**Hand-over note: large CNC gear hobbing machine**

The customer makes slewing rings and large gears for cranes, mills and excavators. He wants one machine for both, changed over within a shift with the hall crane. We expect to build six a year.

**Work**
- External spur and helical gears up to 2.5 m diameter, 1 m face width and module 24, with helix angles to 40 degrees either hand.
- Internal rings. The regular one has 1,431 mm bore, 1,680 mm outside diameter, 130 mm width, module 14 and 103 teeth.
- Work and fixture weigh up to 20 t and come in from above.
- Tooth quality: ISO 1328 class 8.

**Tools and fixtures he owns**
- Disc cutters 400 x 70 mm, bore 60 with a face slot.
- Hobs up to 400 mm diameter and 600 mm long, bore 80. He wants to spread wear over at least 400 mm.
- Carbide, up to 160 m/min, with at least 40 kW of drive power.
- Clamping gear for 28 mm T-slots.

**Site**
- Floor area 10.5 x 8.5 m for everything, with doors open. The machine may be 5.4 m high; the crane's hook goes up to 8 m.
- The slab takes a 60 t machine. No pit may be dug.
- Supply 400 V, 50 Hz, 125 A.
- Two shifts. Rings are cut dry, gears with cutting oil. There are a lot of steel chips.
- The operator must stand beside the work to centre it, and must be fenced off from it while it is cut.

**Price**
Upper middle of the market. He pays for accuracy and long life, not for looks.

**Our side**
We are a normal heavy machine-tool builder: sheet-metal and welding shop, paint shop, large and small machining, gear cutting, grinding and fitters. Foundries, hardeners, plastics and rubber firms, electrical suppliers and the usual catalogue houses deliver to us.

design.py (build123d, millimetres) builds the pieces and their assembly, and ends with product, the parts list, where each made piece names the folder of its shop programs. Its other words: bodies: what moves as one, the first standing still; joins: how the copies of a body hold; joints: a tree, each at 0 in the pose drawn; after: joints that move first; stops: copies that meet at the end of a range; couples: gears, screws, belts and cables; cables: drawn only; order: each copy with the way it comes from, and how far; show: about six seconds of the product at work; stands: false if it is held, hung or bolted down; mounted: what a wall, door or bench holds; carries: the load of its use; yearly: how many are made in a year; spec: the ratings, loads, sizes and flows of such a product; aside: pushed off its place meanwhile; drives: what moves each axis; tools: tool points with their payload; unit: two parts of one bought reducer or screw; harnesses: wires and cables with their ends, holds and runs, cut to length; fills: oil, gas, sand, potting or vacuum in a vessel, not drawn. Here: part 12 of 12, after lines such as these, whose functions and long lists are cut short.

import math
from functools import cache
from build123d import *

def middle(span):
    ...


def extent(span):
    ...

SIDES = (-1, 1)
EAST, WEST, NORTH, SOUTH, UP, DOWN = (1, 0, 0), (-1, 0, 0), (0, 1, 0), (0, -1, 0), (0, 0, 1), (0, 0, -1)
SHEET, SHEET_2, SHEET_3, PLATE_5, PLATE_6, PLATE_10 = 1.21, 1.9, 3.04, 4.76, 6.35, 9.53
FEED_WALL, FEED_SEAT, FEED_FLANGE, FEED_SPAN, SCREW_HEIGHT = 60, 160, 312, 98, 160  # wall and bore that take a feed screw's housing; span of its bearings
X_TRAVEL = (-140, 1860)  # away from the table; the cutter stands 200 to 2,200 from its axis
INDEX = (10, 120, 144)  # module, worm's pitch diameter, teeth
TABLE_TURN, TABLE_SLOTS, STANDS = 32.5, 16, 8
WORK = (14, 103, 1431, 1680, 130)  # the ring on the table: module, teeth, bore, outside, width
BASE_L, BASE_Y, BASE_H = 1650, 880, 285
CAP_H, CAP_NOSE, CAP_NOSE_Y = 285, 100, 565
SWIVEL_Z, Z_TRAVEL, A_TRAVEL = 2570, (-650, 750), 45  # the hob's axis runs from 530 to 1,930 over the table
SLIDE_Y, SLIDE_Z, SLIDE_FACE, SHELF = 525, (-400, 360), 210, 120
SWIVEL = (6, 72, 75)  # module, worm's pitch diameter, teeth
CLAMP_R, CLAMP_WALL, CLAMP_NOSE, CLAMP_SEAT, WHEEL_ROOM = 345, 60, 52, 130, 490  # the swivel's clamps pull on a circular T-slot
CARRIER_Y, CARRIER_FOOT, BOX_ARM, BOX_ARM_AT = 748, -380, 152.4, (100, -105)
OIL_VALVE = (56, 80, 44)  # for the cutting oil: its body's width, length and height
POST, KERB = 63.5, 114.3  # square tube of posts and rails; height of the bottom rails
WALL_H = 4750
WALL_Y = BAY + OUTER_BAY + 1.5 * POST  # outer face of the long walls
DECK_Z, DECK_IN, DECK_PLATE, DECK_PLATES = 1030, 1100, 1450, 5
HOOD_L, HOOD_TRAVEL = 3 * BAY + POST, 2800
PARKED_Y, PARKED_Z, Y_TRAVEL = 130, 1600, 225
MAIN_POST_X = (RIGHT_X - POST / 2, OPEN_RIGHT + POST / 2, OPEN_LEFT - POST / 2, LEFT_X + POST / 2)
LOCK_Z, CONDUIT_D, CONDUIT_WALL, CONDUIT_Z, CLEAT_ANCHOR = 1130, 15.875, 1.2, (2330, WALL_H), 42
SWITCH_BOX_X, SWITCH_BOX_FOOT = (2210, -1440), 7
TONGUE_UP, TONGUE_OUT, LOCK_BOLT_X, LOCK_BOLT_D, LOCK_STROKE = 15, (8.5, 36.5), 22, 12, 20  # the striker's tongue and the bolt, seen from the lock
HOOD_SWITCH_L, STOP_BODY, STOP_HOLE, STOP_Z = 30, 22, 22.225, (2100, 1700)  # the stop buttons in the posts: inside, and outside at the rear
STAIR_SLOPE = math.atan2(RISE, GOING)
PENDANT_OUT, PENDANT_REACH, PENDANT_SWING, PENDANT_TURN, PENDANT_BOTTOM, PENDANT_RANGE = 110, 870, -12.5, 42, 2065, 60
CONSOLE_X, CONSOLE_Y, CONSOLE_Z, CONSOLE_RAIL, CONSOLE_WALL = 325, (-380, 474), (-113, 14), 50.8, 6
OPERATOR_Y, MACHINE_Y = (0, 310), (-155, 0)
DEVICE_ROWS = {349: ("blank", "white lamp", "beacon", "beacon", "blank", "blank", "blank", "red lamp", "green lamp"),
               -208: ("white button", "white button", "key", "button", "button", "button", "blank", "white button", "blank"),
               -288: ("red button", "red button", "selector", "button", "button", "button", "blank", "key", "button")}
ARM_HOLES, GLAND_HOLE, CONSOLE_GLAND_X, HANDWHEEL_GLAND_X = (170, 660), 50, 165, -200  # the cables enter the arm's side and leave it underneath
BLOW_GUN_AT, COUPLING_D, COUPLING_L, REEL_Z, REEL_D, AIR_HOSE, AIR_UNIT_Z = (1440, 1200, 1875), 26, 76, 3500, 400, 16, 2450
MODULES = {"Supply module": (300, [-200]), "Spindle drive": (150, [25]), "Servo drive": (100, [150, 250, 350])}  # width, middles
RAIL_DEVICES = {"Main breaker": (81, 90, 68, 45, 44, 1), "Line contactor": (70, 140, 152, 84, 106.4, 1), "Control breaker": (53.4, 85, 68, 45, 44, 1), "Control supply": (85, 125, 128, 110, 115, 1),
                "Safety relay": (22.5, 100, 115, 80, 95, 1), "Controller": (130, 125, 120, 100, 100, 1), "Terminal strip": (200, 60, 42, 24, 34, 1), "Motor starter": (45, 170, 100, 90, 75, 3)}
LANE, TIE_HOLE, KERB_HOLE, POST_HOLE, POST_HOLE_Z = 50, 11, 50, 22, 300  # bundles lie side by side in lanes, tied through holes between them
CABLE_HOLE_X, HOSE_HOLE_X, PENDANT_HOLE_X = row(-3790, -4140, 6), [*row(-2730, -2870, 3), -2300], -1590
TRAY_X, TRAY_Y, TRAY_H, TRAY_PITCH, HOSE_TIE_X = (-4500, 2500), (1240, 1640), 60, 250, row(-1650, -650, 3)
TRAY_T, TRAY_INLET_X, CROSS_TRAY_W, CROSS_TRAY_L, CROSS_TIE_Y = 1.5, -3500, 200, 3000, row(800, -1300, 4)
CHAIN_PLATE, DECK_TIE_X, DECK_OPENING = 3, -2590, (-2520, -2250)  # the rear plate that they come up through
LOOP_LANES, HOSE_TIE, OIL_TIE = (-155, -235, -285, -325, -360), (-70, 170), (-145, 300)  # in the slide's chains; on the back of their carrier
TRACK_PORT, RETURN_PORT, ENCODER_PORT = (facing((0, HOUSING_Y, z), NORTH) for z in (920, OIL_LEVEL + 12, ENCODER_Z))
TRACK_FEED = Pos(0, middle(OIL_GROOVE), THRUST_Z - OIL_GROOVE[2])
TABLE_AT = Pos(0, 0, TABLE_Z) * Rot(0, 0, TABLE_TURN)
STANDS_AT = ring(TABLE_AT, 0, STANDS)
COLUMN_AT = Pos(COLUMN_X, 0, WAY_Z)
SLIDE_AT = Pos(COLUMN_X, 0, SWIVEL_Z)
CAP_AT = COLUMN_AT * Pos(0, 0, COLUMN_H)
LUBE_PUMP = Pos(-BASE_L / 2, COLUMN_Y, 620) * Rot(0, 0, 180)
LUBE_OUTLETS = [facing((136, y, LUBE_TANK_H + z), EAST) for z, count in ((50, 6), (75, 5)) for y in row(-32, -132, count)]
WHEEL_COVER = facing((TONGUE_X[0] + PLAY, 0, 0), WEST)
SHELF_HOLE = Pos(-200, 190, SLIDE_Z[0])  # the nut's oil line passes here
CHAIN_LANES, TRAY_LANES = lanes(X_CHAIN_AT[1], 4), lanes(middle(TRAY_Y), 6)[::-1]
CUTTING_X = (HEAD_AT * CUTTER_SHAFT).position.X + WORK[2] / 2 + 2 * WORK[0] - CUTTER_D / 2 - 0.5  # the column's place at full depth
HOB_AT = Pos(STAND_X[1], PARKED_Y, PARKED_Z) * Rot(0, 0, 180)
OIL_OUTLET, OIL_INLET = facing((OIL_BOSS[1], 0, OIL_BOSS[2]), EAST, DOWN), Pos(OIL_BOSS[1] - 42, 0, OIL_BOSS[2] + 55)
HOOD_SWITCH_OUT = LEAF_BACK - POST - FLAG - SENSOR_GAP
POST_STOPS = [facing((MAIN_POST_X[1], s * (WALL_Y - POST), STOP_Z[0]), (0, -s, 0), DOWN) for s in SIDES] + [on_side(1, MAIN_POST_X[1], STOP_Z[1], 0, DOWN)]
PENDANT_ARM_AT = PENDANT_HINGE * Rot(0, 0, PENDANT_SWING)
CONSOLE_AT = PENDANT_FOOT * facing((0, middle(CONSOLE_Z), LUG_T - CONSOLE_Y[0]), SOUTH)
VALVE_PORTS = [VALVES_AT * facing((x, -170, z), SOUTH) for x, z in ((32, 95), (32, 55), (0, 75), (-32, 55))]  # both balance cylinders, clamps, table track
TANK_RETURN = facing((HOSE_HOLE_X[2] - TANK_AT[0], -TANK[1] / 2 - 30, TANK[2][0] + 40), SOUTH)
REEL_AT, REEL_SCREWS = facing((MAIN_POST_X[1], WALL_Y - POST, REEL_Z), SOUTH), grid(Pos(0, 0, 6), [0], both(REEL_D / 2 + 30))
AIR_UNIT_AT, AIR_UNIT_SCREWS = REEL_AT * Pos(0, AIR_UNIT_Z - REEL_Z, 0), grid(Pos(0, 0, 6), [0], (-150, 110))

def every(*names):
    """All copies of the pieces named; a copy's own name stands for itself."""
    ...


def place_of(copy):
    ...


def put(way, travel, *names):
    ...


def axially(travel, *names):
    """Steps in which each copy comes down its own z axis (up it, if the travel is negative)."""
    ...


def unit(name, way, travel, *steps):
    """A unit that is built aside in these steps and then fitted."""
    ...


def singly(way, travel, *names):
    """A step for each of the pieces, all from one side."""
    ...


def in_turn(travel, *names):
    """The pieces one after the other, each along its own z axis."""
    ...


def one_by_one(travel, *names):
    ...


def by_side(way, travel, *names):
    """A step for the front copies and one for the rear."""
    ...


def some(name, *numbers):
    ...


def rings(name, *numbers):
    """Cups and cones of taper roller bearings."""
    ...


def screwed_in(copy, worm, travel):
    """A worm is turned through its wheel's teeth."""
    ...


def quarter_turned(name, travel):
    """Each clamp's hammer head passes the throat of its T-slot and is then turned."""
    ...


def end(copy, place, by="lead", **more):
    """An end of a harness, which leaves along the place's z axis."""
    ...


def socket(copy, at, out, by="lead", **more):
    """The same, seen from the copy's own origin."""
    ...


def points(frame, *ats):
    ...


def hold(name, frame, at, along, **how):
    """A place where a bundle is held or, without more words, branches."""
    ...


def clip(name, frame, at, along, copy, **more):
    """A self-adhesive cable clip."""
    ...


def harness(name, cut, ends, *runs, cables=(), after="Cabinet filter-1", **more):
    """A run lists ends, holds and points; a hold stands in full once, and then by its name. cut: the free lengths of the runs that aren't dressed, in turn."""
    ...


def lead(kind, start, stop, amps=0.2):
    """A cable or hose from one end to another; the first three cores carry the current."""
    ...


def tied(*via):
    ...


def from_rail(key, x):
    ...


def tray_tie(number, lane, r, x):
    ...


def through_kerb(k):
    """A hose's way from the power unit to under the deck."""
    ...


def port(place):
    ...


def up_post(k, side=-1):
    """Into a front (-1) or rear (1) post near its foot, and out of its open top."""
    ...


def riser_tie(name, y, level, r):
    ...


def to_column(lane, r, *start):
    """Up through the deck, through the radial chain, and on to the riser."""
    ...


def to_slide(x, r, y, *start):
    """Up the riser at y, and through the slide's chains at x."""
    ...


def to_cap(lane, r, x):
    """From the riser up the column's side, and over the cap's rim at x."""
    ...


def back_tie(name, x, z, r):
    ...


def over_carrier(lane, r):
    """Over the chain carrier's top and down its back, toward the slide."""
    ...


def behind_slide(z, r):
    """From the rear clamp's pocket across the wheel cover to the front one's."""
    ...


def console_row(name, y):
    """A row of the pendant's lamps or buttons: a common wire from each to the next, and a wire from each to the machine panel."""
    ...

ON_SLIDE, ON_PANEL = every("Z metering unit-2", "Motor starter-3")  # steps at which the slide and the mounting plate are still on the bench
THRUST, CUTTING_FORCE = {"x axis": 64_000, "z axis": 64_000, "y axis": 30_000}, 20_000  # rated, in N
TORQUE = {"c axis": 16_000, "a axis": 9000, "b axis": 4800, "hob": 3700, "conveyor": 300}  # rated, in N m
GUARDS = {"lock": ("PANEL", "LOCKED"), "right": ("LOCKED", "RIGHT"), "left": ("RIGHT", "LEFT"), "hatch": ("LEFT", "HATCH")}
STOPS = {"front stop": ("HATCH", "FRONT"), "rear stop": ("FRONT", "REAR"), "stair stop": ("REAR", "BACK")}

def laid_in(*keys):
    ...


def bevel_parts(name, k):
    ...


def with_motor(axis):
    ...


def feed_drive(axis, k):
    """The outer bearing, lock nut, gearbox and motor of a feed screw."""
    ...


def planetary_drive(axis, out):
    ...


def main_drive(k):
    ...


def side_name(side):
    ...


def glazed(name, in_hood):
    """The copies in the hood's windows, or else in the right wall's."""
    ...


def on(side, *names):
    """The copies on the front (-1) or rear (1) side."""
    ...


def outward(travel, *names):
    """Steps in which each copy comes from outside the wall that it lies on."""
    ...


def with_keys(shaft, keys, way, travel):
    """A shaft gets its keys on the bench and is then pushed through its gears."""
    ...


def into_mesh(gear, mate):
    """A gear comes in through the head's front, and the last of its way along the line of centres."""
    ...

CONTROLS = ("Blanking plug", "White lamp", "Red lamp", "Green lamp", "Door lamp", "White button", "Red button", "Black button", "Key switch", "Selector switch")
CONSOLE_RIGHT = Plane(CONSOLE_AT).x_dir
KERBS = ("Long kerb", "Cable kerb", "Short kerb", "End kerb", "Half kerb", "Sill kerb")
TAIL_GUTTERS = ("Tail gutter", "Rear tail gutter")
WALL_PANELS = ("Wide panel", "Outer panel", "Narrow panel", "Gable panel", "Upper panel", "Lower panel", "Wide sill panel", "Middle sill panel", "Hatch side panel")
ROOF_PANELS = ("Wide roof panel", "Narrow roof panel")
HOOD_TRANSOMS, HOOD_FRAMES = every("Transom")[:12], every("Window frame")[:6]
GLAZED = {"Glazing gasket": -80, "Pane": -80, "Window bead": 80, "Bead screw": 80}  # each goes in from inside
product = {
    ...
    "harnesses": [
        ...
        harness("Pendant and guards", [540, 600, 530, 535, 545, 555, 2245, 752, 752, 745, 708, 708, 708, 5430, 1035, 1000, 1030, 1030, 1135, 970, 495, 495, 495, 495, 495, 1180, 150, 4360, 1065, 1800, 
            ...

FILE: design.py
                {"via": ["arm", *points(PENDANT_ARM_AT, (PENDANT_REACH - 40, 50, -190)), hold("console", place_of("Conduit gland-2"), (0, 0, 0), DOWN, by="Conduit gland-2")], "cover": "grey conduit 32"},
                ["console", "keys"], ["console", *points(CONSOLE_AT, (250, -200, -50), (290, -20, -50)), "screen"],
                *[from_rail(f"{name} terminals", 85 - 18 * k) for k, name in enumerate(STOPS)], ["post", *points(POST_STOPS[0], (STOP_Z[0] - LOCK_Z, 12, -16)), "front stop"],
                ["tray 6", (1400, 1420, 110), (1660, 1870, 230), *up_post(1, 1)[:2], hold("rear post", Pos(), (MAIN_POST_X[1], WALL_Y - POST / 2, STOP_Z[1] - 200), UP), "rear stop"], ["rear post", "stair stop"],
                cables=[*[lead(name, f"{name} terminals", name) for name in (*GUARDS, *STOPS)], lead("pendant", "pendant", "keys", 3), lead("bus", "bus", "screen")]),
        *[harness(f"Hood switch {k}", [cut], {"box": socket(f"Junction box-{k}", (30 * way, 0, SWITCH_BOX_FOOT + 13), (way, 0, 0)), "switch": socket(f"Hood switch-{k}", (0, 0, HOOD_SWITCH_OUT - HOOD_SWITCH_L), DOWN)},
                  ["box", *points(Pos(*up_post(k)[2]), (-12 * way, -12, 0)), "switch"], cables=[lead(name, "box", "switch")]) for k, name, way, cut in ((1, "right", -1, 645), (2, "left", 1, 250))],
        *[console_row(name, y) for name, y in zip(("Lamps", "Upper buttons", "Lower buttons"), DEVICE_ROWS)],
        harness("Handwheel", [770, 450, 555, 205], {"wheel": socket("Handwheel box", (0, -125, 34), SOUTH), "panel": socket("Machine panel", (HANDWHEEL_GLAND_X, MACHINE_Y[0] + 10, -45), SOUTH, "D-sub 15", fitted_in_place=True)},
                ["wheel", hold("coil", CONSOLE_AT, (-CONSOLE_X - 40, -750, -35), SOUTH)],
                {"via": ["coil", *points(CONSOLE_AT, (-280, -1010, -40)), hold("coil end", CONSOLE_AT, (HANDWHEEL_GLAND_X, -910, -45), NORTH)], "cover": "conduit 13"},
                ["coil end", hold("console", CONSOLE_AT, (HANDWHEEL_GLAND_X, CONSOLE_Y[0] + CONSOLE_WALL / 2, middle(CONSOLE_Z)), NORTH, by="Console bottom rail-1"), "panel"],
                cables=[lead("encoder", "wheel", "panel")], after="Selector switch-1"),
        # Oil and air
        harness("Table track", [2255, 515, 515, 1565], {"pump": port(VALVE_PORTS[3]), "track": end("Table housing", TRACK_PORT * Pos(0, 0, 32), "fitting", drawn="Feed coupling-1")},
                ["pump", *through_kerb(1), (-2550, 1760, 70), (-2250, 1600, 120), *[tray_tie(k + 1, 3, 9, x) for k, x in enumerate(HOSE_TIE_X)], (-60, 1420, 260), (20, 1400, 700), "track"], cables=[lead("pressure", "pump", "track")]),
        harness("Table return", [1905, 515, 515, 1280], {"tank": port(TANK_RETURN), "sump": end("Table housing", RETURN_PORT * Pos(0, 0, 36), "fitting", drawn="Return coupling-1")},
                ["tank", *through_kerb(2), (-2700, 1700, 110), (-2300, 1520, 160), *[tray_tie(k + 1, 4, 18, x) for k, x in enumerate(HOSE_TIE_X)], (-150, 1365, 170), (0, 1320, 480), "sump"], cables=[lead("return", "tank", "sump")]),

        harness("Column hydraulics", [2480, 1960, 395, 380, 340, 360, 1265, 1630, 400, 1055, 600, 582, 590, 2520, 575, 765, 1955, 400, 310], {**{key: port(place) for key, place in zip(("front", "rear", "valve"), VALVE_PORTS)}, "clamp": socket("Swivel clamp-2", (20, 0, 120), UP, "fitting", after=ON_SLIDE),
                                         **{f"rod {k}": socket(f"Balance rod-{k}", (0, 0, FEED_WALL + 35), UP, "fitting") for k in (1, 2)},
                                         "filter": {"by": "open", "at": [HOSE_HOLE_X[3], WALL_Y + 150, KERB / 2], "out": list(SOUTH)}, "flood": socket("Oil valve", (0, OIL_VALVE[1] / 2, OIL_VALVE[2] / 2), NORTH, "fitting")},
                *to_column(0, 22, hold("unit", Pos(), (HOSE_HOLE_X[0], WALL_Y + 170, 400), DOWN), *through_kerb(0), (-2480, 1670, 110)), *[[key, "unit"] for key in ("front", "rear", "valve")],
                tied(*to_cap(0, 16, -400), hold("cap", CAP_AT, (-340, 540, CAP_H + 80), SOUTH)), ["cap", "rod 2"], ["cap", *points(CAP_AT, (-300, 0, CAP_H + 130)), "rod 1"],
                *to_slide(LOOP_LANES[3], 17, CHAIN_LANES[0], "riser"),
                [*over_carrier(1, 5), *points(SLIDE_AT, (30, 690, 70), (80, SLIDE_Y, 98), (75, CLAMP_R + 50, 98), (-20, CLAMP_R, 105), (-60, CLAMP_R, 60)), "clamp"],
                ["filter", *through_kerb(3), (-2180, 1600, 230), (-2090, 1260, 560), (middle(DECK_OPENING) + 40, CHAIN_LANES[0], DECK_Z - 50), "deck"],
                ["carrier", *points(SLIDE_AT, (-235, CARRIER_Y + 15, 470)), back_tie("oil", *OIL_TIE, 13), "flood"],
                cables=[lead("pressure", "front", "rod 1"), lead("pressure", "rear", "rod 2"), lead("clamp", "valve", "clamp"), lead("cutting oil", "filter", "flood")]),
        harness("Clamp link", [440, 230, 430], {key: socket(f"Swivel clamp-{k}", (-20, 0, 120), UP, "fitting") for key, k in (("rear", 2), ("front", 1))}, ["rear", *behind_slide(-20, 5), "front"],
                cables=[lead("clamp", "rear", "front")], after=ON_SLIDE),
        harness("Way oil", [250, 395, 250, 245, 245, 250, 255, 885, 2220, 180, 1060, 940, 585, 582, 575, 2520, 570, 215, 105, 800, 230, 810, 260, 260, 260, 260, 260, 260, 315, 435, 1020, 740, 755, 775], {**{f"outlet {k + 1}": end("Lube pump", COLUMN_AT * LUBE_PUMP * outlet, "fitting") for k, outlet in enumerate(LUBE_OUTLETS)},
                               **{f"unit {k + 1}": socket(copy, (0, 0, 34), UP, "fitting", after=copy) for k, copy in enumerate(some("X metering unit", 1, 2, 3, 4) + some("Z metering unit", 1, 2, 3, 4) + every("X metering unit-5") + some("Z metering unit", 5, 6))}},
                ["outlet 1", hold("pump", COLUMN_AT, (-1130, 760, 680), DOWN), "unit 4"], *[[f"outlet {k}", "pump"] for k in range(2, 7)], ["pump", *points(COLUMN_AT, (-900, 740, 420), (-500, 740, 410)), "unit 2"],
                ["pump", *points(COLUMN_AT, (-1480, 720, 330), (-1540, 0, 295), (-1500, -700, 310)), hold("front", COLUMN_AT, (-1380, -740, 380), EAST), "unit 3"], ["front", *points(COLUMN_AT, (-900, -780, 300), (-520, -745, 390)), "unit 1"],
                *to_slide(LOOP_LANES[4], 6, CHAIN_LANES[0] - 2 * LANE, "pump", *points(COLUMN_AT, (-950, 900, 540)), riser_tie("riser", CHAIN_LANES[0] - 2 * LANE, 0, 6)),
                [*over_carrier(0, 6), *points(SLIDE_AT, (-20, 730, 95)), hold("slide", SLIDE_AT, (32, 660, 100), SOUTH), "unit 6"],
                ["slide", *points(SLIDE_AT, (88, SLIDE_Y, 110), (85, CLAMP_R + 50, 112)), *behind_slide(120, 3), *points(SLIDE_AT, (85, -CLAMP_R - 50, 102), (90, -SLIDE_Y - 30, 100), (60, -SLIDE_Y - 85, 100)), "unit 5"],
                *[[f"outlet {k}", "pump"] for k in range(7, 12)], ["cover 1", *points(SLIDE_AT, (-215, 70, 220)), "unit 7"],
                ["cover 1", *points(SLIDE_AT, (-160, 75, 60)), clip("shelf", SLIDE_AT, (WHEEL_COVER.position.X - SHEET_3 - 3, 150, -150), DOWN, "Swivel wheel cover-1", after=ON_SLIDE),
                 *points(SLIDE_AT * SHELF_HOLE, (0, 0, SHELF), (0, 0, SHELF / 2), (0, 0, 0), (-35, -5, -35)), "unit 8"],
                ["pump", *points(COLUMN_AT, (-1480, 730, 345), (-1620, 380, 310)), clip("heel", COLUMN_AT, (-BASE_L - 3, 320, 150), DOWN, "Column-1"),
                 *points(COLUMN_AT, (-BASE_L - 8, 310, 0), (-BASE_L + 40, 260, -20), (-1380, 20, -40)), "unit 9"],
                *[[f"cover {k}", *points(SLIDE_AT, (-165, s * 190, 300), (-110, s * 300, 420), (-90, s * 490, 490)), f"unit {unit_number}"] for k, s, unit_number in ((2, -1, 10), (1, 1, 11))],
                cables=[lead("oil", f"outlet {k + 1}", f"unit {k + 1}") for k in range(len(LUBE_OUTLETS))]),
        harness("Air", [2455], {"hall": {"by": "open", "at": [MAIN_POST_X[1], WALL_Y - POST / 2, WALL_H + 60], "out": list(DOWN)}, "unit": socket("Air unit", (0, 0, 0), DOWN, "fitting")},
                ["hall", *points(AIR_UNIT_AT, (0, 100, -50)), "unit"], cables=[lead("air", "hall", "unit")], after="Reel post-1"),
        harness("Reel feed", [407, 596], {"unit": socket("Air unit", (0, 20, 50), NORTH, "fitting"), "reel": socket("Hose reel", (0, -40, 26), SOUTH, "fitting")},
                ["unit", clip("post", REEL_AT, (0, (AIR_UNIT_Z - REEL_Z) * 0.6, 5), NORTH, "Reel post-1"), *points(REEL_AT, (0, -REEL_D / 2 - 50, 26)), "reel"],
                cables=[lead("air", "unit", "reel")], after="Hose stop-1"),
        harness("Blow gun", [1780], {"reel": socket("Hose reel", (0, 0, REEL_D + 40), UP), "gun": socket("Blow gun", (0, 0, COUPLING_L), UP, "fitting")},
                ["reel", *points(Pos(BLOW_GUN_AT), (60, 70, 1350), (0, 0, 700)), "gun"], cables=[lead("blow", "reel", "gun")], after="Hose stop-1"),
    ],
    "order": [
        # Beds and table housing
        *singly(UP, 200, "Levelling wedge", "Table housing", "Column bed", "Tail bed"), *by_side(UP, 140, "Foundation bolt"), *axially(130, "Bed bolt", "Bed dowel"),
        *in_turn(80, "Reference switch", "Oil glass", "Pad screw", "Blanking bolt", "Feed coupling", "Return coupling", "Sight glass-3", *some("Drain plug", 3, 4, 5)),
        # Table and its drive
        put(UP, 800, "Table seal"), put(UP, 800, "Table bearing outer", "Table bearing inner"),
        *unit("table", UP, 900, put(UP, 50, "Table"), *singly(DOWN, 100, "Track liner", "Encoder ring"), put(DOWN, 450, "Wheel hub"), *one_by_one(100, "Hub screw"),
              put(DOWN, 360, "Index wheel"), *one_by_one(100, "Index wheel screw")),
        *in_turn(350, "Encoder head", "Encoder screw"),
        screwed_in("Index worm-1", INDEX, 1400), screwed_in("Index worm-2", INDEX, 1400), *axially(-950, *rings("Index bearing")), *axially(30, "Index shim"), *axially(950, "Index sleeve"), put(NORTH, 120, "Worm seal"),
        *in_turn(120, "Index sleeve cover", "Index cover screw"), *laid_in("Index worm key"),
        *unit("table drive", NORTH, 120, put(UP, 50, "Cross shaft"), put(WEST, 120, *bevel_parts("Index", 1)), put(EAST, 120, *bevel_parts("Index", 2))),
        *axially(240, "Index gearbox screw"), *with_motor("C"), *axially(110, "Index gearbox clamp screw"),
        # Fixture and work
        *[put(Plane(stand).x_dir, 350, *some("Table T-nut", 2 * k + 1, 2 * k + 2)) for k, stand in enumerate(STANDS_AT)], put(UP, 30, "Fixture stand"),
        *[{"put": [bolt], "path": [[0, 0, 90], list(Plane(place_of(bolt)).x_dir * 330)]} for bolt in every("Stand bolt")],
        *[put(Plane(stand).x_dir, 145, f"Clamp bolt-{k + 1}") for k, stand in enumerate(STANDS_AT)], *singly(UP, 80, "Work ring", "Clamp heel", "Clamp strap", "Clamp nut"),
        # Column and radial feed
        *axially(60, "X buffer-1", "X buffer-2"), put(EAST, 80, "Feed bearing housing-1"), put(WEST, 50, *rings("Feed bearing", 1)), put(WEST, 40, "Feed screw seal-1"),
        *unit("x screw", WEST, 250, put(UP, 50, "X screw", "X nut"), put(EAST, 600, "X nut bracket"), *axially(60, "X nut screw", "X metering unit-5"), put(WEST, 40, "End bearing outer-1", "End bearing inner-1")),
        put(WEST, 50, "Screw end bracket-1"), put(UP, 130, *some("End bracket screw", 1, 2)), *feed_drive("X", 1),
        put(UP, 200, "X cover fixed box", "X cover middle box", "X cover moving box"), *axially(30, "X cover screw"), *axially(150, "X cover pull screw"),
        *unit("column", UP, 300, put(UP, 50, "Column"), put(DOWN, 100, "Way liner", "Column gib"), *axially(90, "Column gib screw")),
        put(DOWN, 30, "Keep plate"), *axially(80, "Keep plate screw"), *axially(130, "X nut bracket screw"),
        *in_turn(30, "X wiper", "X wiper screw", "Lube pump", "Lube pump screw"), *by_side(UP, 30, *some("X metering unit", 1, 2, 3, 4)),
        put(NORTH, 200, "X scale", "X scale head"), *in_turn(200, "X scale screw", "X scale bracket", "X scale head screw"), *axially(30, "X scale bracket screw"),
        *unit("x stop 1", WEST, 50, put(UP, 50, "X stop plate-1"), *axially(30, "X buffer-3")), *unit("x stop 2", WEST, 50, put(UP, 50, "X stop plate-2"), *axially(30, "X buffer-4")), *axially(90, "X stop screw"),
        # Vertical slide and swivel
        put(EAST, 60, "Z scale", "Z scale head"), *axially(60, "Z scale screw", "Z buffer"),
        {"group": "slide", "steps": [put(UP, 50, "Vertical slide"), *in_turn(40, "Slide liner", "Slide gib", "Slide gib screw"), put(EAST, 150, "Swivel plate"), *singly(WEST, 300, "Swivel wheel", "Swivel wheel screw"),
              screwed_in("Swivel worm-1", SWIVEL, 720), *axially(-450, *rings("Swivel bearing")), *axially(30, "Swivel shim"), *axially(450, "Swivel sleeve"), *in_turn(70, "Swivel sleeve cover", "Swivel cover screw"),
              *quarter_turned("Swivel clamp", 420), put(WEST, 340, "Swivel clamp screw"),
              *in_turn(30, "Swivel wheel cover", "Wheel cover screw", "Z wiper", "Z wiper screw", *some("Z metering unit", 5, 6, 3, 1, 2)), *singly(UP, 130, "Z scale bracket", "Z scale bracket screw"),
              put(DOWN, 2100, "Z screw", "Z nut"), *axially(30, "Z metering unit-4"), put(DOWN, 2000, "Balance cylinder", "Balance rod"), *axially(60, "Z nut screw", "Balance screw"),
              put(DOWN, 40, "End bearing outer-2", "End bearing inner-2"), put(DOWN, 50, "Screw end bracket-2")]},
        {"put": ["@slide"], "path": [[85, 0, 0], [0, 0, 2650]]},
        put(SOUTH, 170, "Way strip-1"), put(NORTH, 170, "Way strip-2"), *by_side(EAST, 100, "Way strip screw"), *planetary_drive("A", 58),
        *[{"put": on(s, *some("End bracket screw", 3, 4)), "path": [[480, 0, 0], [0, s * 1500, 0]]} for s in SIDES], put(EAST, 25, "Z scale head screw"),
        put(UP, 300, "Column cap"), put(UP, 120, "Column cap screw", "Balance rod nut"),
        *unit("z bearing", UP, 300, put(UP, 50, "Feed bearing housing-2"), put(DOWN, 50, *rings("Feed bearing", 3)), put(DOWN, 40, "Feed screw seal-2")), *feed_drive("Z", 2),
        *unit("box arm", NORTH, 50, put(UP, 50, "Arm flange"), *singly(NORTH, 50, "Box arm", "Chain carrier", "Relief rail-2"), *in_turn(30, "Oil valve", "Oil valve screw")),
        *axially(60, "Arm flange screw"), put(NORTH, 50, "Terminal box"), *axially(40, "Terminal box screw"),
        *unit("gallows", UP, 50, *singly(UP, 50, "Gallows plate", "Gallows beam"), *singly(NORTH, 120, "Gallows post", "Chain anchor"), put(SOUTH, 30, "Relief rail-1")), *axially(120, "Gallows screw"),
        put(WEST, 450, "Drag chain-1"), put(WEST, 250, "Drag chain-2"), *axially(30, "Drag chain screw"),
        *unit("cable riser", NORTH, 50, put(UP, 50, "Cable riser"), put(DOWN, 50, "Chain arm"), put(UP, 30, "Relief rail-3")), *axially(30, "Cable riser screw"),
        # Internal milling head, and the pieces that both heads have
        *unit("internal head", EAST, 60, put(UP, 50, "Internal head"),
              put(SOUTH, 320, "Cutter seal"), {"put": rings("Head bearing", 7), "path": [[0, 40, 0], [450, 0, 0]]}, put(EAST, 450, "Spindle gear"),
              {"group": "idler", "steps": [put(UP, 50, "Idler"), *axially(40, *rings("Idler bearing"))]}, {**into_mesh("Idler-1", "Spindle gear-1"), "put": ["@idler"]},
              *singly(NORTH, 220, "Idler shim", "Idler pin", "Idler pin screw"), put(SOUTH, 520, "Cutter spindle"), put(NORTH, 100, *rings("Cutter bearing")), put(NORTH, 50, "Cutter lock nut"),
              {"put": ["Gashing cutter-1"], "path": [[0, -15, 0], [0, 0, -400]]},
              *unit("cutter arbor", SOUTH, 350, put(UP, 50, "Cutter arbor"), put(SOUTH, 40, "Arbor bearing outer", "Arbor bearing inner")), put(SOUTH, 400, "Cutter drawbolt"),
              put(EAST, 500, "Second wheel-1"), put(NORTH, 300, "Second spacer"), into_mesh("Third pinion-1", "Idler-1"), *singly(EAST, 450, "Third spacer", "Third wheel"),
              put(NORTH, 500, "Third shaft"), *with_keys("Second shaft-1", ["Gear key-1"], SOUTH, 700), put(NORTH, 700, "Input shaft-1"),
              *axially(-100, *rings("Head bearing", *range(1, 7))), *axially(40, *some("Cap shim", 1, 2, 3, 4)), *axially(40, *some("Bearing cap", *range(1, 8))), *axially(50, "Head cap screw"), *main_drive(1), put(EAST, 30, "Cover gasket"),
              {"group": "head cover", "steps": [put(UP, 50, "Head cover"), put(WEST, 30, "Oil pump", "Oil pump shaft"), *in_turn(30, "Oil pump screw", "Suction pipe", "Spray lance"), put(SOUTH, 50, "Pump pinion")]},
              {**into_mesh("Pump pinion-1", "Third wheel-1"), "put": ["@head cover"]}, *in_turn(50, "Head cover screw", "Sight glass-1", "Breather-1", "Drain plug-1", *some("Head eye bolt", 1, 2))),
        *one_by_one(120, "Head bolt"),
        # Hob head on its stand
        *singly(UP, 130, "Head stand", "Head stand bolt"), put(UP, 400, "Tail cover inner box", "Tail cover outer box"), *axially(30, "Tail cover screw"),
        *unit("hob head", WEST, 60, put(UP, 50, "Shift slide"),
              {"put": ["Bull wheel-1"], "path": [[88, 0, 0], [0, 0, 900]]}, *singly(NORTH, 450, *every("Front spindle spacer")), put(SOUTH, 200, "Rear spindle spacer"),
              *unit("hob spindle", NORTH, 750, put(UP, 50, "Hob spindle"), put(SOUTH, 750, *rings("Spindle bearing", 2)), *laid_in("Bull wheel key")),
              put(SOUTH, 80, *rings("Spindle bearing", 1)), *in_turn(60, "Seal ring", "Spindle lock nut"),
              *[step for k, way in ((1, NORTH), (2, SOUTH)) for step in unit(f"spindle cap {k}", way, 80, put(UP, 50, f"Spindle cap-{k}"), *axially(30, f"Spindle seal-{k}"))], *singly(UP, 700, "Second wheel-2", "Flywheel"),
              *with_keys("Second shaft-2", ["Gear key-2"], SOUTH, 700), put(SOUTH, 700, "Input shaft-2"), *axially(-100, *rings("Hob drive bearing")), *axially(40, *some("Cap shim", 5, 6)),
              *unit("case lid", UP, 780, put(UP, 50, "Gear case lid"), *in_turn(40, "Case pump", "Case pump screw", "Spray bar", "Case suction pipe")),
              *axially(40, *some("Bearing cap", 8, 9, 10)), *axially(50, "Gear case screw", *some("Head eye bolt", 3, 4), "Sight glass-2", "Breather-2", "Drain plug-2", *some("Grease nipple", 1, 2, 3)),
              put(EAST, 60, "Shift gib", "Shift wiper"), *axially(50, "Shift gib screw"), put(NORTH, 500, "Y screw", "Y nut"), *axially(50, "Y nut screw"), put(EAST, 150, "Hob head base"), put(NORTH, 1800, "Shift strip"), *axially(150, "Shift strip screw"),
              *unit("lantern", NORTH, 180, put(UP, 50, "Shift lantern"), put(SOUTH, 50, *rings("Shift bearing", 1)), put(SOUTH, 30, "Shift screw seal")), *axially(50, "Shift lantern screw"), put(NORTH, 200, *rings("Shift bearing", 2)), put(NORTH, 200, "Shift lock nut"), *axially(30, "Grease plug-3"),
              *laid_in("Y screw key"), put(NORTH, 150, "Shift coupling"), *planetary_drive("Y", 28), *quarter_turned("Shift clamp", 130), *axially(40, "Shift clamp screw"),
              *in_turn(20, "Oil coupling", "Oil pipe", "Fan nozzle"), put(WEST, 150, "Shift apron"), *axially(30, "Apron screw"), *main_drive(2),
              *unit("arbor", NORTH, 130, put(UP, 50, "Hob arbor"), *laid_in("Hob key"), put(NORTH, 850, "Hob"), put(NORTH, 220, "Hob nut")), put(SOUTH, 700, "Drawbar"), put(SOUTH, 50, "Drawbar nut"),
              *unit("support", NORTH, 160, put(UP, 50, "Arbor support"), put(SOUTH, 150, "Arbor bush"), *axially(20, "Grease nipple-4")), *axially(110, "Arbor support bolt")),
        *one_by_one(120, "Hob head bolt"),
        # Decks, chip conveyor and bin
        put(EAST, 3100, "Conveyor case", "Conveyor belt", "Conveyor motor", "Conveyor motor shaft"), *[put(Plane(place_of(chute)).y_dir, 700, chute) for chute in every("Chip chute")],
        *[step for s in SIDES for step in unit(f"deck {side_name(s)}", (0, s, 0), 400, put(UP, 80, *on(s, "Deck foot")), *[put(UP, 80, "Cable tray")] * (s > 0),
                                               *[put(UP, 80, *on(s, name)) for name in ("Deck leg", "Deck beam", "Deck joist", "Hood track", "Hood stop")],
                                               put((0, -s, 0), 50, *on(s, "Bed gutter", *TAIL_GUTTERS)), put((0, -s, 0), 50, *on(s, "Housing gutter")))],
        put(SOUTH, CROSS_TRAY_L + 200, "Cross tray"), *one_by_one(40, "Deck anchor", "Conveyor anchor"), *[{"put": on(s, "Deck plate", "Chain deck plate", "Runout plate"), "path": [[0, 0, 230], [0, 900 * s, 0]]} for s in SIDES], put(UP, 40, "Deck screw", "Relief rail-4"),
        *axially(40, "Hood buffer"), put(NORTH, 300, "Radial drag chain"), *axially(30, "Radial chain screw"), put(SOUTH, 1500, "Bin tub", "Bin chassis", "Bin wheel"),
        # Hood
        *unit("hood", UP, 200, put(UP, 50, "Hood bottom rail"), *singly(UP, 80, "Hood stile", "Hood head rail", "Hood top rail", "Hood beam"), *axially(30, "Head rail bolt"), put(EAST, 80, "Hood brace"), *axially(80, *HOOD_TRANSOMS),
              *axially(40, "Hood panel", "Hood skirt", "Hood roof panel", "Hood handle", *HOOD_FRAMES), *[step for name, travel in GLAZED.items() for step in axially(travel, *glazed(name, True))],
              put(SOUTH, 50, "Hood flag"), put(DOWN, 120, "Hood wheel"), *in_turn(100, "Hood axle", "Hood axle nut")),
        # Walls, roof and hatch
        *singly(UP, 30, *KERBS), *one_by_one(130, "Floor cleat", "Wall anchor"), put(UP, 130, "Main post", "Reel post", "Wall post", "Window jamb", "Hatch post", "Sensor post", "Sill post"),
        *[step for k, post in enumerate(("Lock post", "Pendant post"), 1) for step in unit(post.lower(), UP, 130, put(UP, 50, post), *axially(35, f"Hood switch-{k}"))],
        *in_turn(40, "Air unit", "Air unit screw", "Hose reel", "Hose reel screw", "Earth screw", "Post stop"), *singly(UP, 100, "Blow gun", "Hose stop"),
        *axially(80, "Sill beam", "Hatch lintel"), put(UP, 50, "Window post"), *axially(80, *some("Transom", 13, 14, 15)), put(UP, 80, "Long top rail", "Rear top rail", "Short top rail"), put(UP, 80, "End top rail", *some("Roof beam", 1, 3, 4, 5, 6)),
        *unit("keeper beam", UP, 80, put(UP, 50, "Roof beam-2"), put(DOWN, 30, "Hood keeper")),
        *axially(60, *WALL_PANELS, "Window frame-7", "Window frame-8"), *outward(30, "Top gusset", "Tee gusset", "Foot gusset", "Jamb gusset"), *axially(30, "Gusset bolt", "Window bolt"),
        put(EAST, 100, "Hatch sensor"),
        *unit("hatch", UP, 100, put(UP, 50, "Hatch"), put(EAST, 30, "Hatch handle"), put(WEST, 50, "Hatch panel", "Hatch flag"), put(UP, 40, "Hatch track", "Track stop", "Hatch hanger"), put(DOWN, 25, "Hanger nut")),
        *[{"put": on(s, *glazed(name, False)), "path": [[-55, 0, 0], [0, 0, 900]]} for name in GLAZED for s in SIDES], put(UP, 40, *ROOF_PANELS, "Switch pad"), *unit("conduit", SOUTH, 40, put(UP, 50, "Conduit"), put(UP, extent(CONDUIT_Z), "Conduit eye")),
        *unit("roof lid", UP, 200, *singly(UP, 50, "Lid beam", "Outer roof panel", "Lifting bar")),
        *in_turn(100, "Junction box", "Junction box screw"),
        # Stairs
        *[step for s in SIDES for step in unit(f"stair {side_name(s)}", (0, s, 0), 200, *[put(UP, 60, *on(s, name)) for name in ("Stringer", "Tread strut")], put((0, s * math.sin(STAIR_SLOPE), math.cos(STAIR_SLOPE)), 80, *on(s, "Tread")), put(DOWN, 20, *on(s, "Stair soffit")),
                                               put(UP, 400, *on(s, "Upper newel", "Lower newel")), put(EAST, 50, *on(s, "Knee rail")), put(UP, 50, *on(s, "Handrail")), put(UP, 50, *on(s, "Handrail end")))],
        # Pendant
        put(SOUTH, 100, "Pendant lug-1", "Duct elbow"), put(WEST, 100, "Duct"),
        {"group": "pendant arm", "steps": [put(UP, 50, "Pendant arm"), put(UP, 120, "Arm bush", "Arm stop pin"), *axially(30, "Arm plug")]},
        put(UP, 30, "Friction washer-1"), {"put": ["@pendant arm"], "from": list(UP), "travel": 100}, put(UP, 30, "Friction washer-2"), put(UP, 50, "Pendant lug-2"),
        put(UP, 200, "Pendant hinge bolt"), put(DOWN, 44, "Pendant hinge nut"),
        {"group": "console", "steps": [
            put(UP, 50, "Console bottom rail"), put(DOWN, 30, "Pendant foot"), put(UP, 60, "Console pad"), put(DOWN, 40, "Pendant foot screw"), put(UP, 240, "Pendant pivot bolt"),
            put(-CONSOLE_RIGHT, 50, "Console corner-1"), put(CONSOLE_RIGHT, 50, "Console corner-2"), put(UP, 50, "Console right rail", "Console left rail"), put(UP, 800, "Console front"),
            {"group": "console top", "steps": [put(UP, 50, "Console top rail"), put(CONSOLE_RIGHT, 50, "Console corner-3"), put(-CONSOLE_RIGHT, 50, "Console corner-4")]},
            {"put": ["@console top"], "from": list(UP), "travel": 50}, *axially(80, "Corner screw"),
            put(-CONSOLE_RIGHT, 50, "Handwheel box", "Handwheel stop"), *axially(60, "Handwheel screw"), *axially(100, "Operator panel", "Operator keys", "Screen"),
            *axially(100, "Machine panel", "Machine keys", "Emergency stop", "Emergency stop disc"), *axially(30, "Legend holder", "Panel screw"), *axially(80, *CONTROLS)]},
        put(UP, 30, "Friction washer-4"), {"put": ["@console"], "from": list(UP), "travel": 170}, *singly(DOWN, 60, "Friction washer-3", "Pivot nut", "Pivot lock nut"), put(DOWN, 140, "Conduit gland"),
        # Cabinet and hydraulic unit
        *singly(UP, 100, "Tank mat", "Power unit"),
        put(NORTH, 200, "Cabinet"), *one_by_one(200, "Cabinet anchor"),
        *unit("switch panel", WEST, 200, *singly(WEST, 40, "Mounting plate", "Device rail", *every("Wire duct", *MODULES), "Rail screw", "Module screw"), *singly(SOUTH, 900, *every(*RAIL_DEVICES))),
        *in_turn(150, "Mounting plate screw", "Main switch", "Main switch screw", "Cabinet fan", "Cabinet filter"), put(WEST, 80, "Cabinet door"),
        # What closes over the wiring
        *axially(100, "Hood lock", "Hood lock bolt"), *axially(100, "Hood lock screw"), {**put(WEST, 100, "Hood striker"), "aside": {"Hood lock bolt-1": [0, 0, -LOCK_STROKE]}},
        *axially(-30, "Console back"), *axially(30, "Console back screw"),
    ],
    "stands": False,  # anchored to its foundation
    "mounted": [
        *every("Levelling wedge", "Foundation bolt"),
        *every("Deck foot", "Deck anchor", "Conveyor anchor"),
        *every("Floor cleat", "Wall anchor"),
        *every("Cabinet anchor", "Tank mat"),
    ],
    "spec": {"grams": 50_000_000,
             "volts": 400, "watts": 75_000, "size": [None, None, WALL_H + PLATE_10 + 85],
             "work": [{"drive": axis, "by": "motor", "out": axis, "travel": travel, "newtons": CUTTING_FORCE, "rated": THRUST[axis]}
                      for axis, travel in (("x axis", extent(X_TRAVEL)), ("z axis", extent(Z_TRAVEL)), ("y axis", 2 * Y_TRAVEL))],
             "loads": [*[{"joint": axis, "newton_metres": TORQUE[axis]} for axis in ("b axis", "hob", "c axis")], *[{"in": copy, "bar": 100} for copy in every("Balance cylinder")]],
             "flows": [{"of": "mineral oil", "bar": 20, "in": points(TRACK_PORT, (0, 0, -40))[0], "out": points(TRACK_FEED, (0, 0, -10))[0], "bore": 10},
                       {"of": "cutting oil", "bar": 3, "in": points(HOB_AT * OIL_INLET, (0, 0, -10))[0], "out": points(place_of("Fan nozzle-1"), (0, 0, 5))[0], "bore": 12}],
             "mates": [["Table-1", "T-slot 28", list((TABLE_AT * Rot(0, 0, 360 / TABLE_SLOTS) * Pos(800, 0, 0)).position), list(Plane(TABLE_AT * Rot(0, 0, 360 / TABLE_SLOTS)).x_dir)],
                       ["Hob spindle-1", "SK50 spindle"], ["Console front-1", "22 hole"]]},
    "show": [
        {"move": {"hood bolt": LOCK_STROKE}, "seconds": 0.2},
        {"move": {"hood": HOOD_TRAVEL, "pendant arm": -40}, "seconds": 1.2},
        {"move": {"z axis": 310, "b axis": 180}, "seconds": 0.6},
        {"move": {"x axis": CUTTING_X, "b axis": 360}, "seconds": 0.5},
        {"move": {"z axis": -10, "b axis": 900, "conveyor": 180}, "seconds": 1.2, "steady": True},
        {"move": {"x axis": 0, "b axis": 1080}, "seconds": 0.5},
        {"move": {"z axis": 720, "c axis": 360 / WORK[1]}, "seconds": 0.8},
        {"move": {"x axis": 1000, "a axis": 25, "c axis": 90, "y axis": 150, "hob": 360, "conveyor": 360}, "seconds": 1.6},
    ],
}
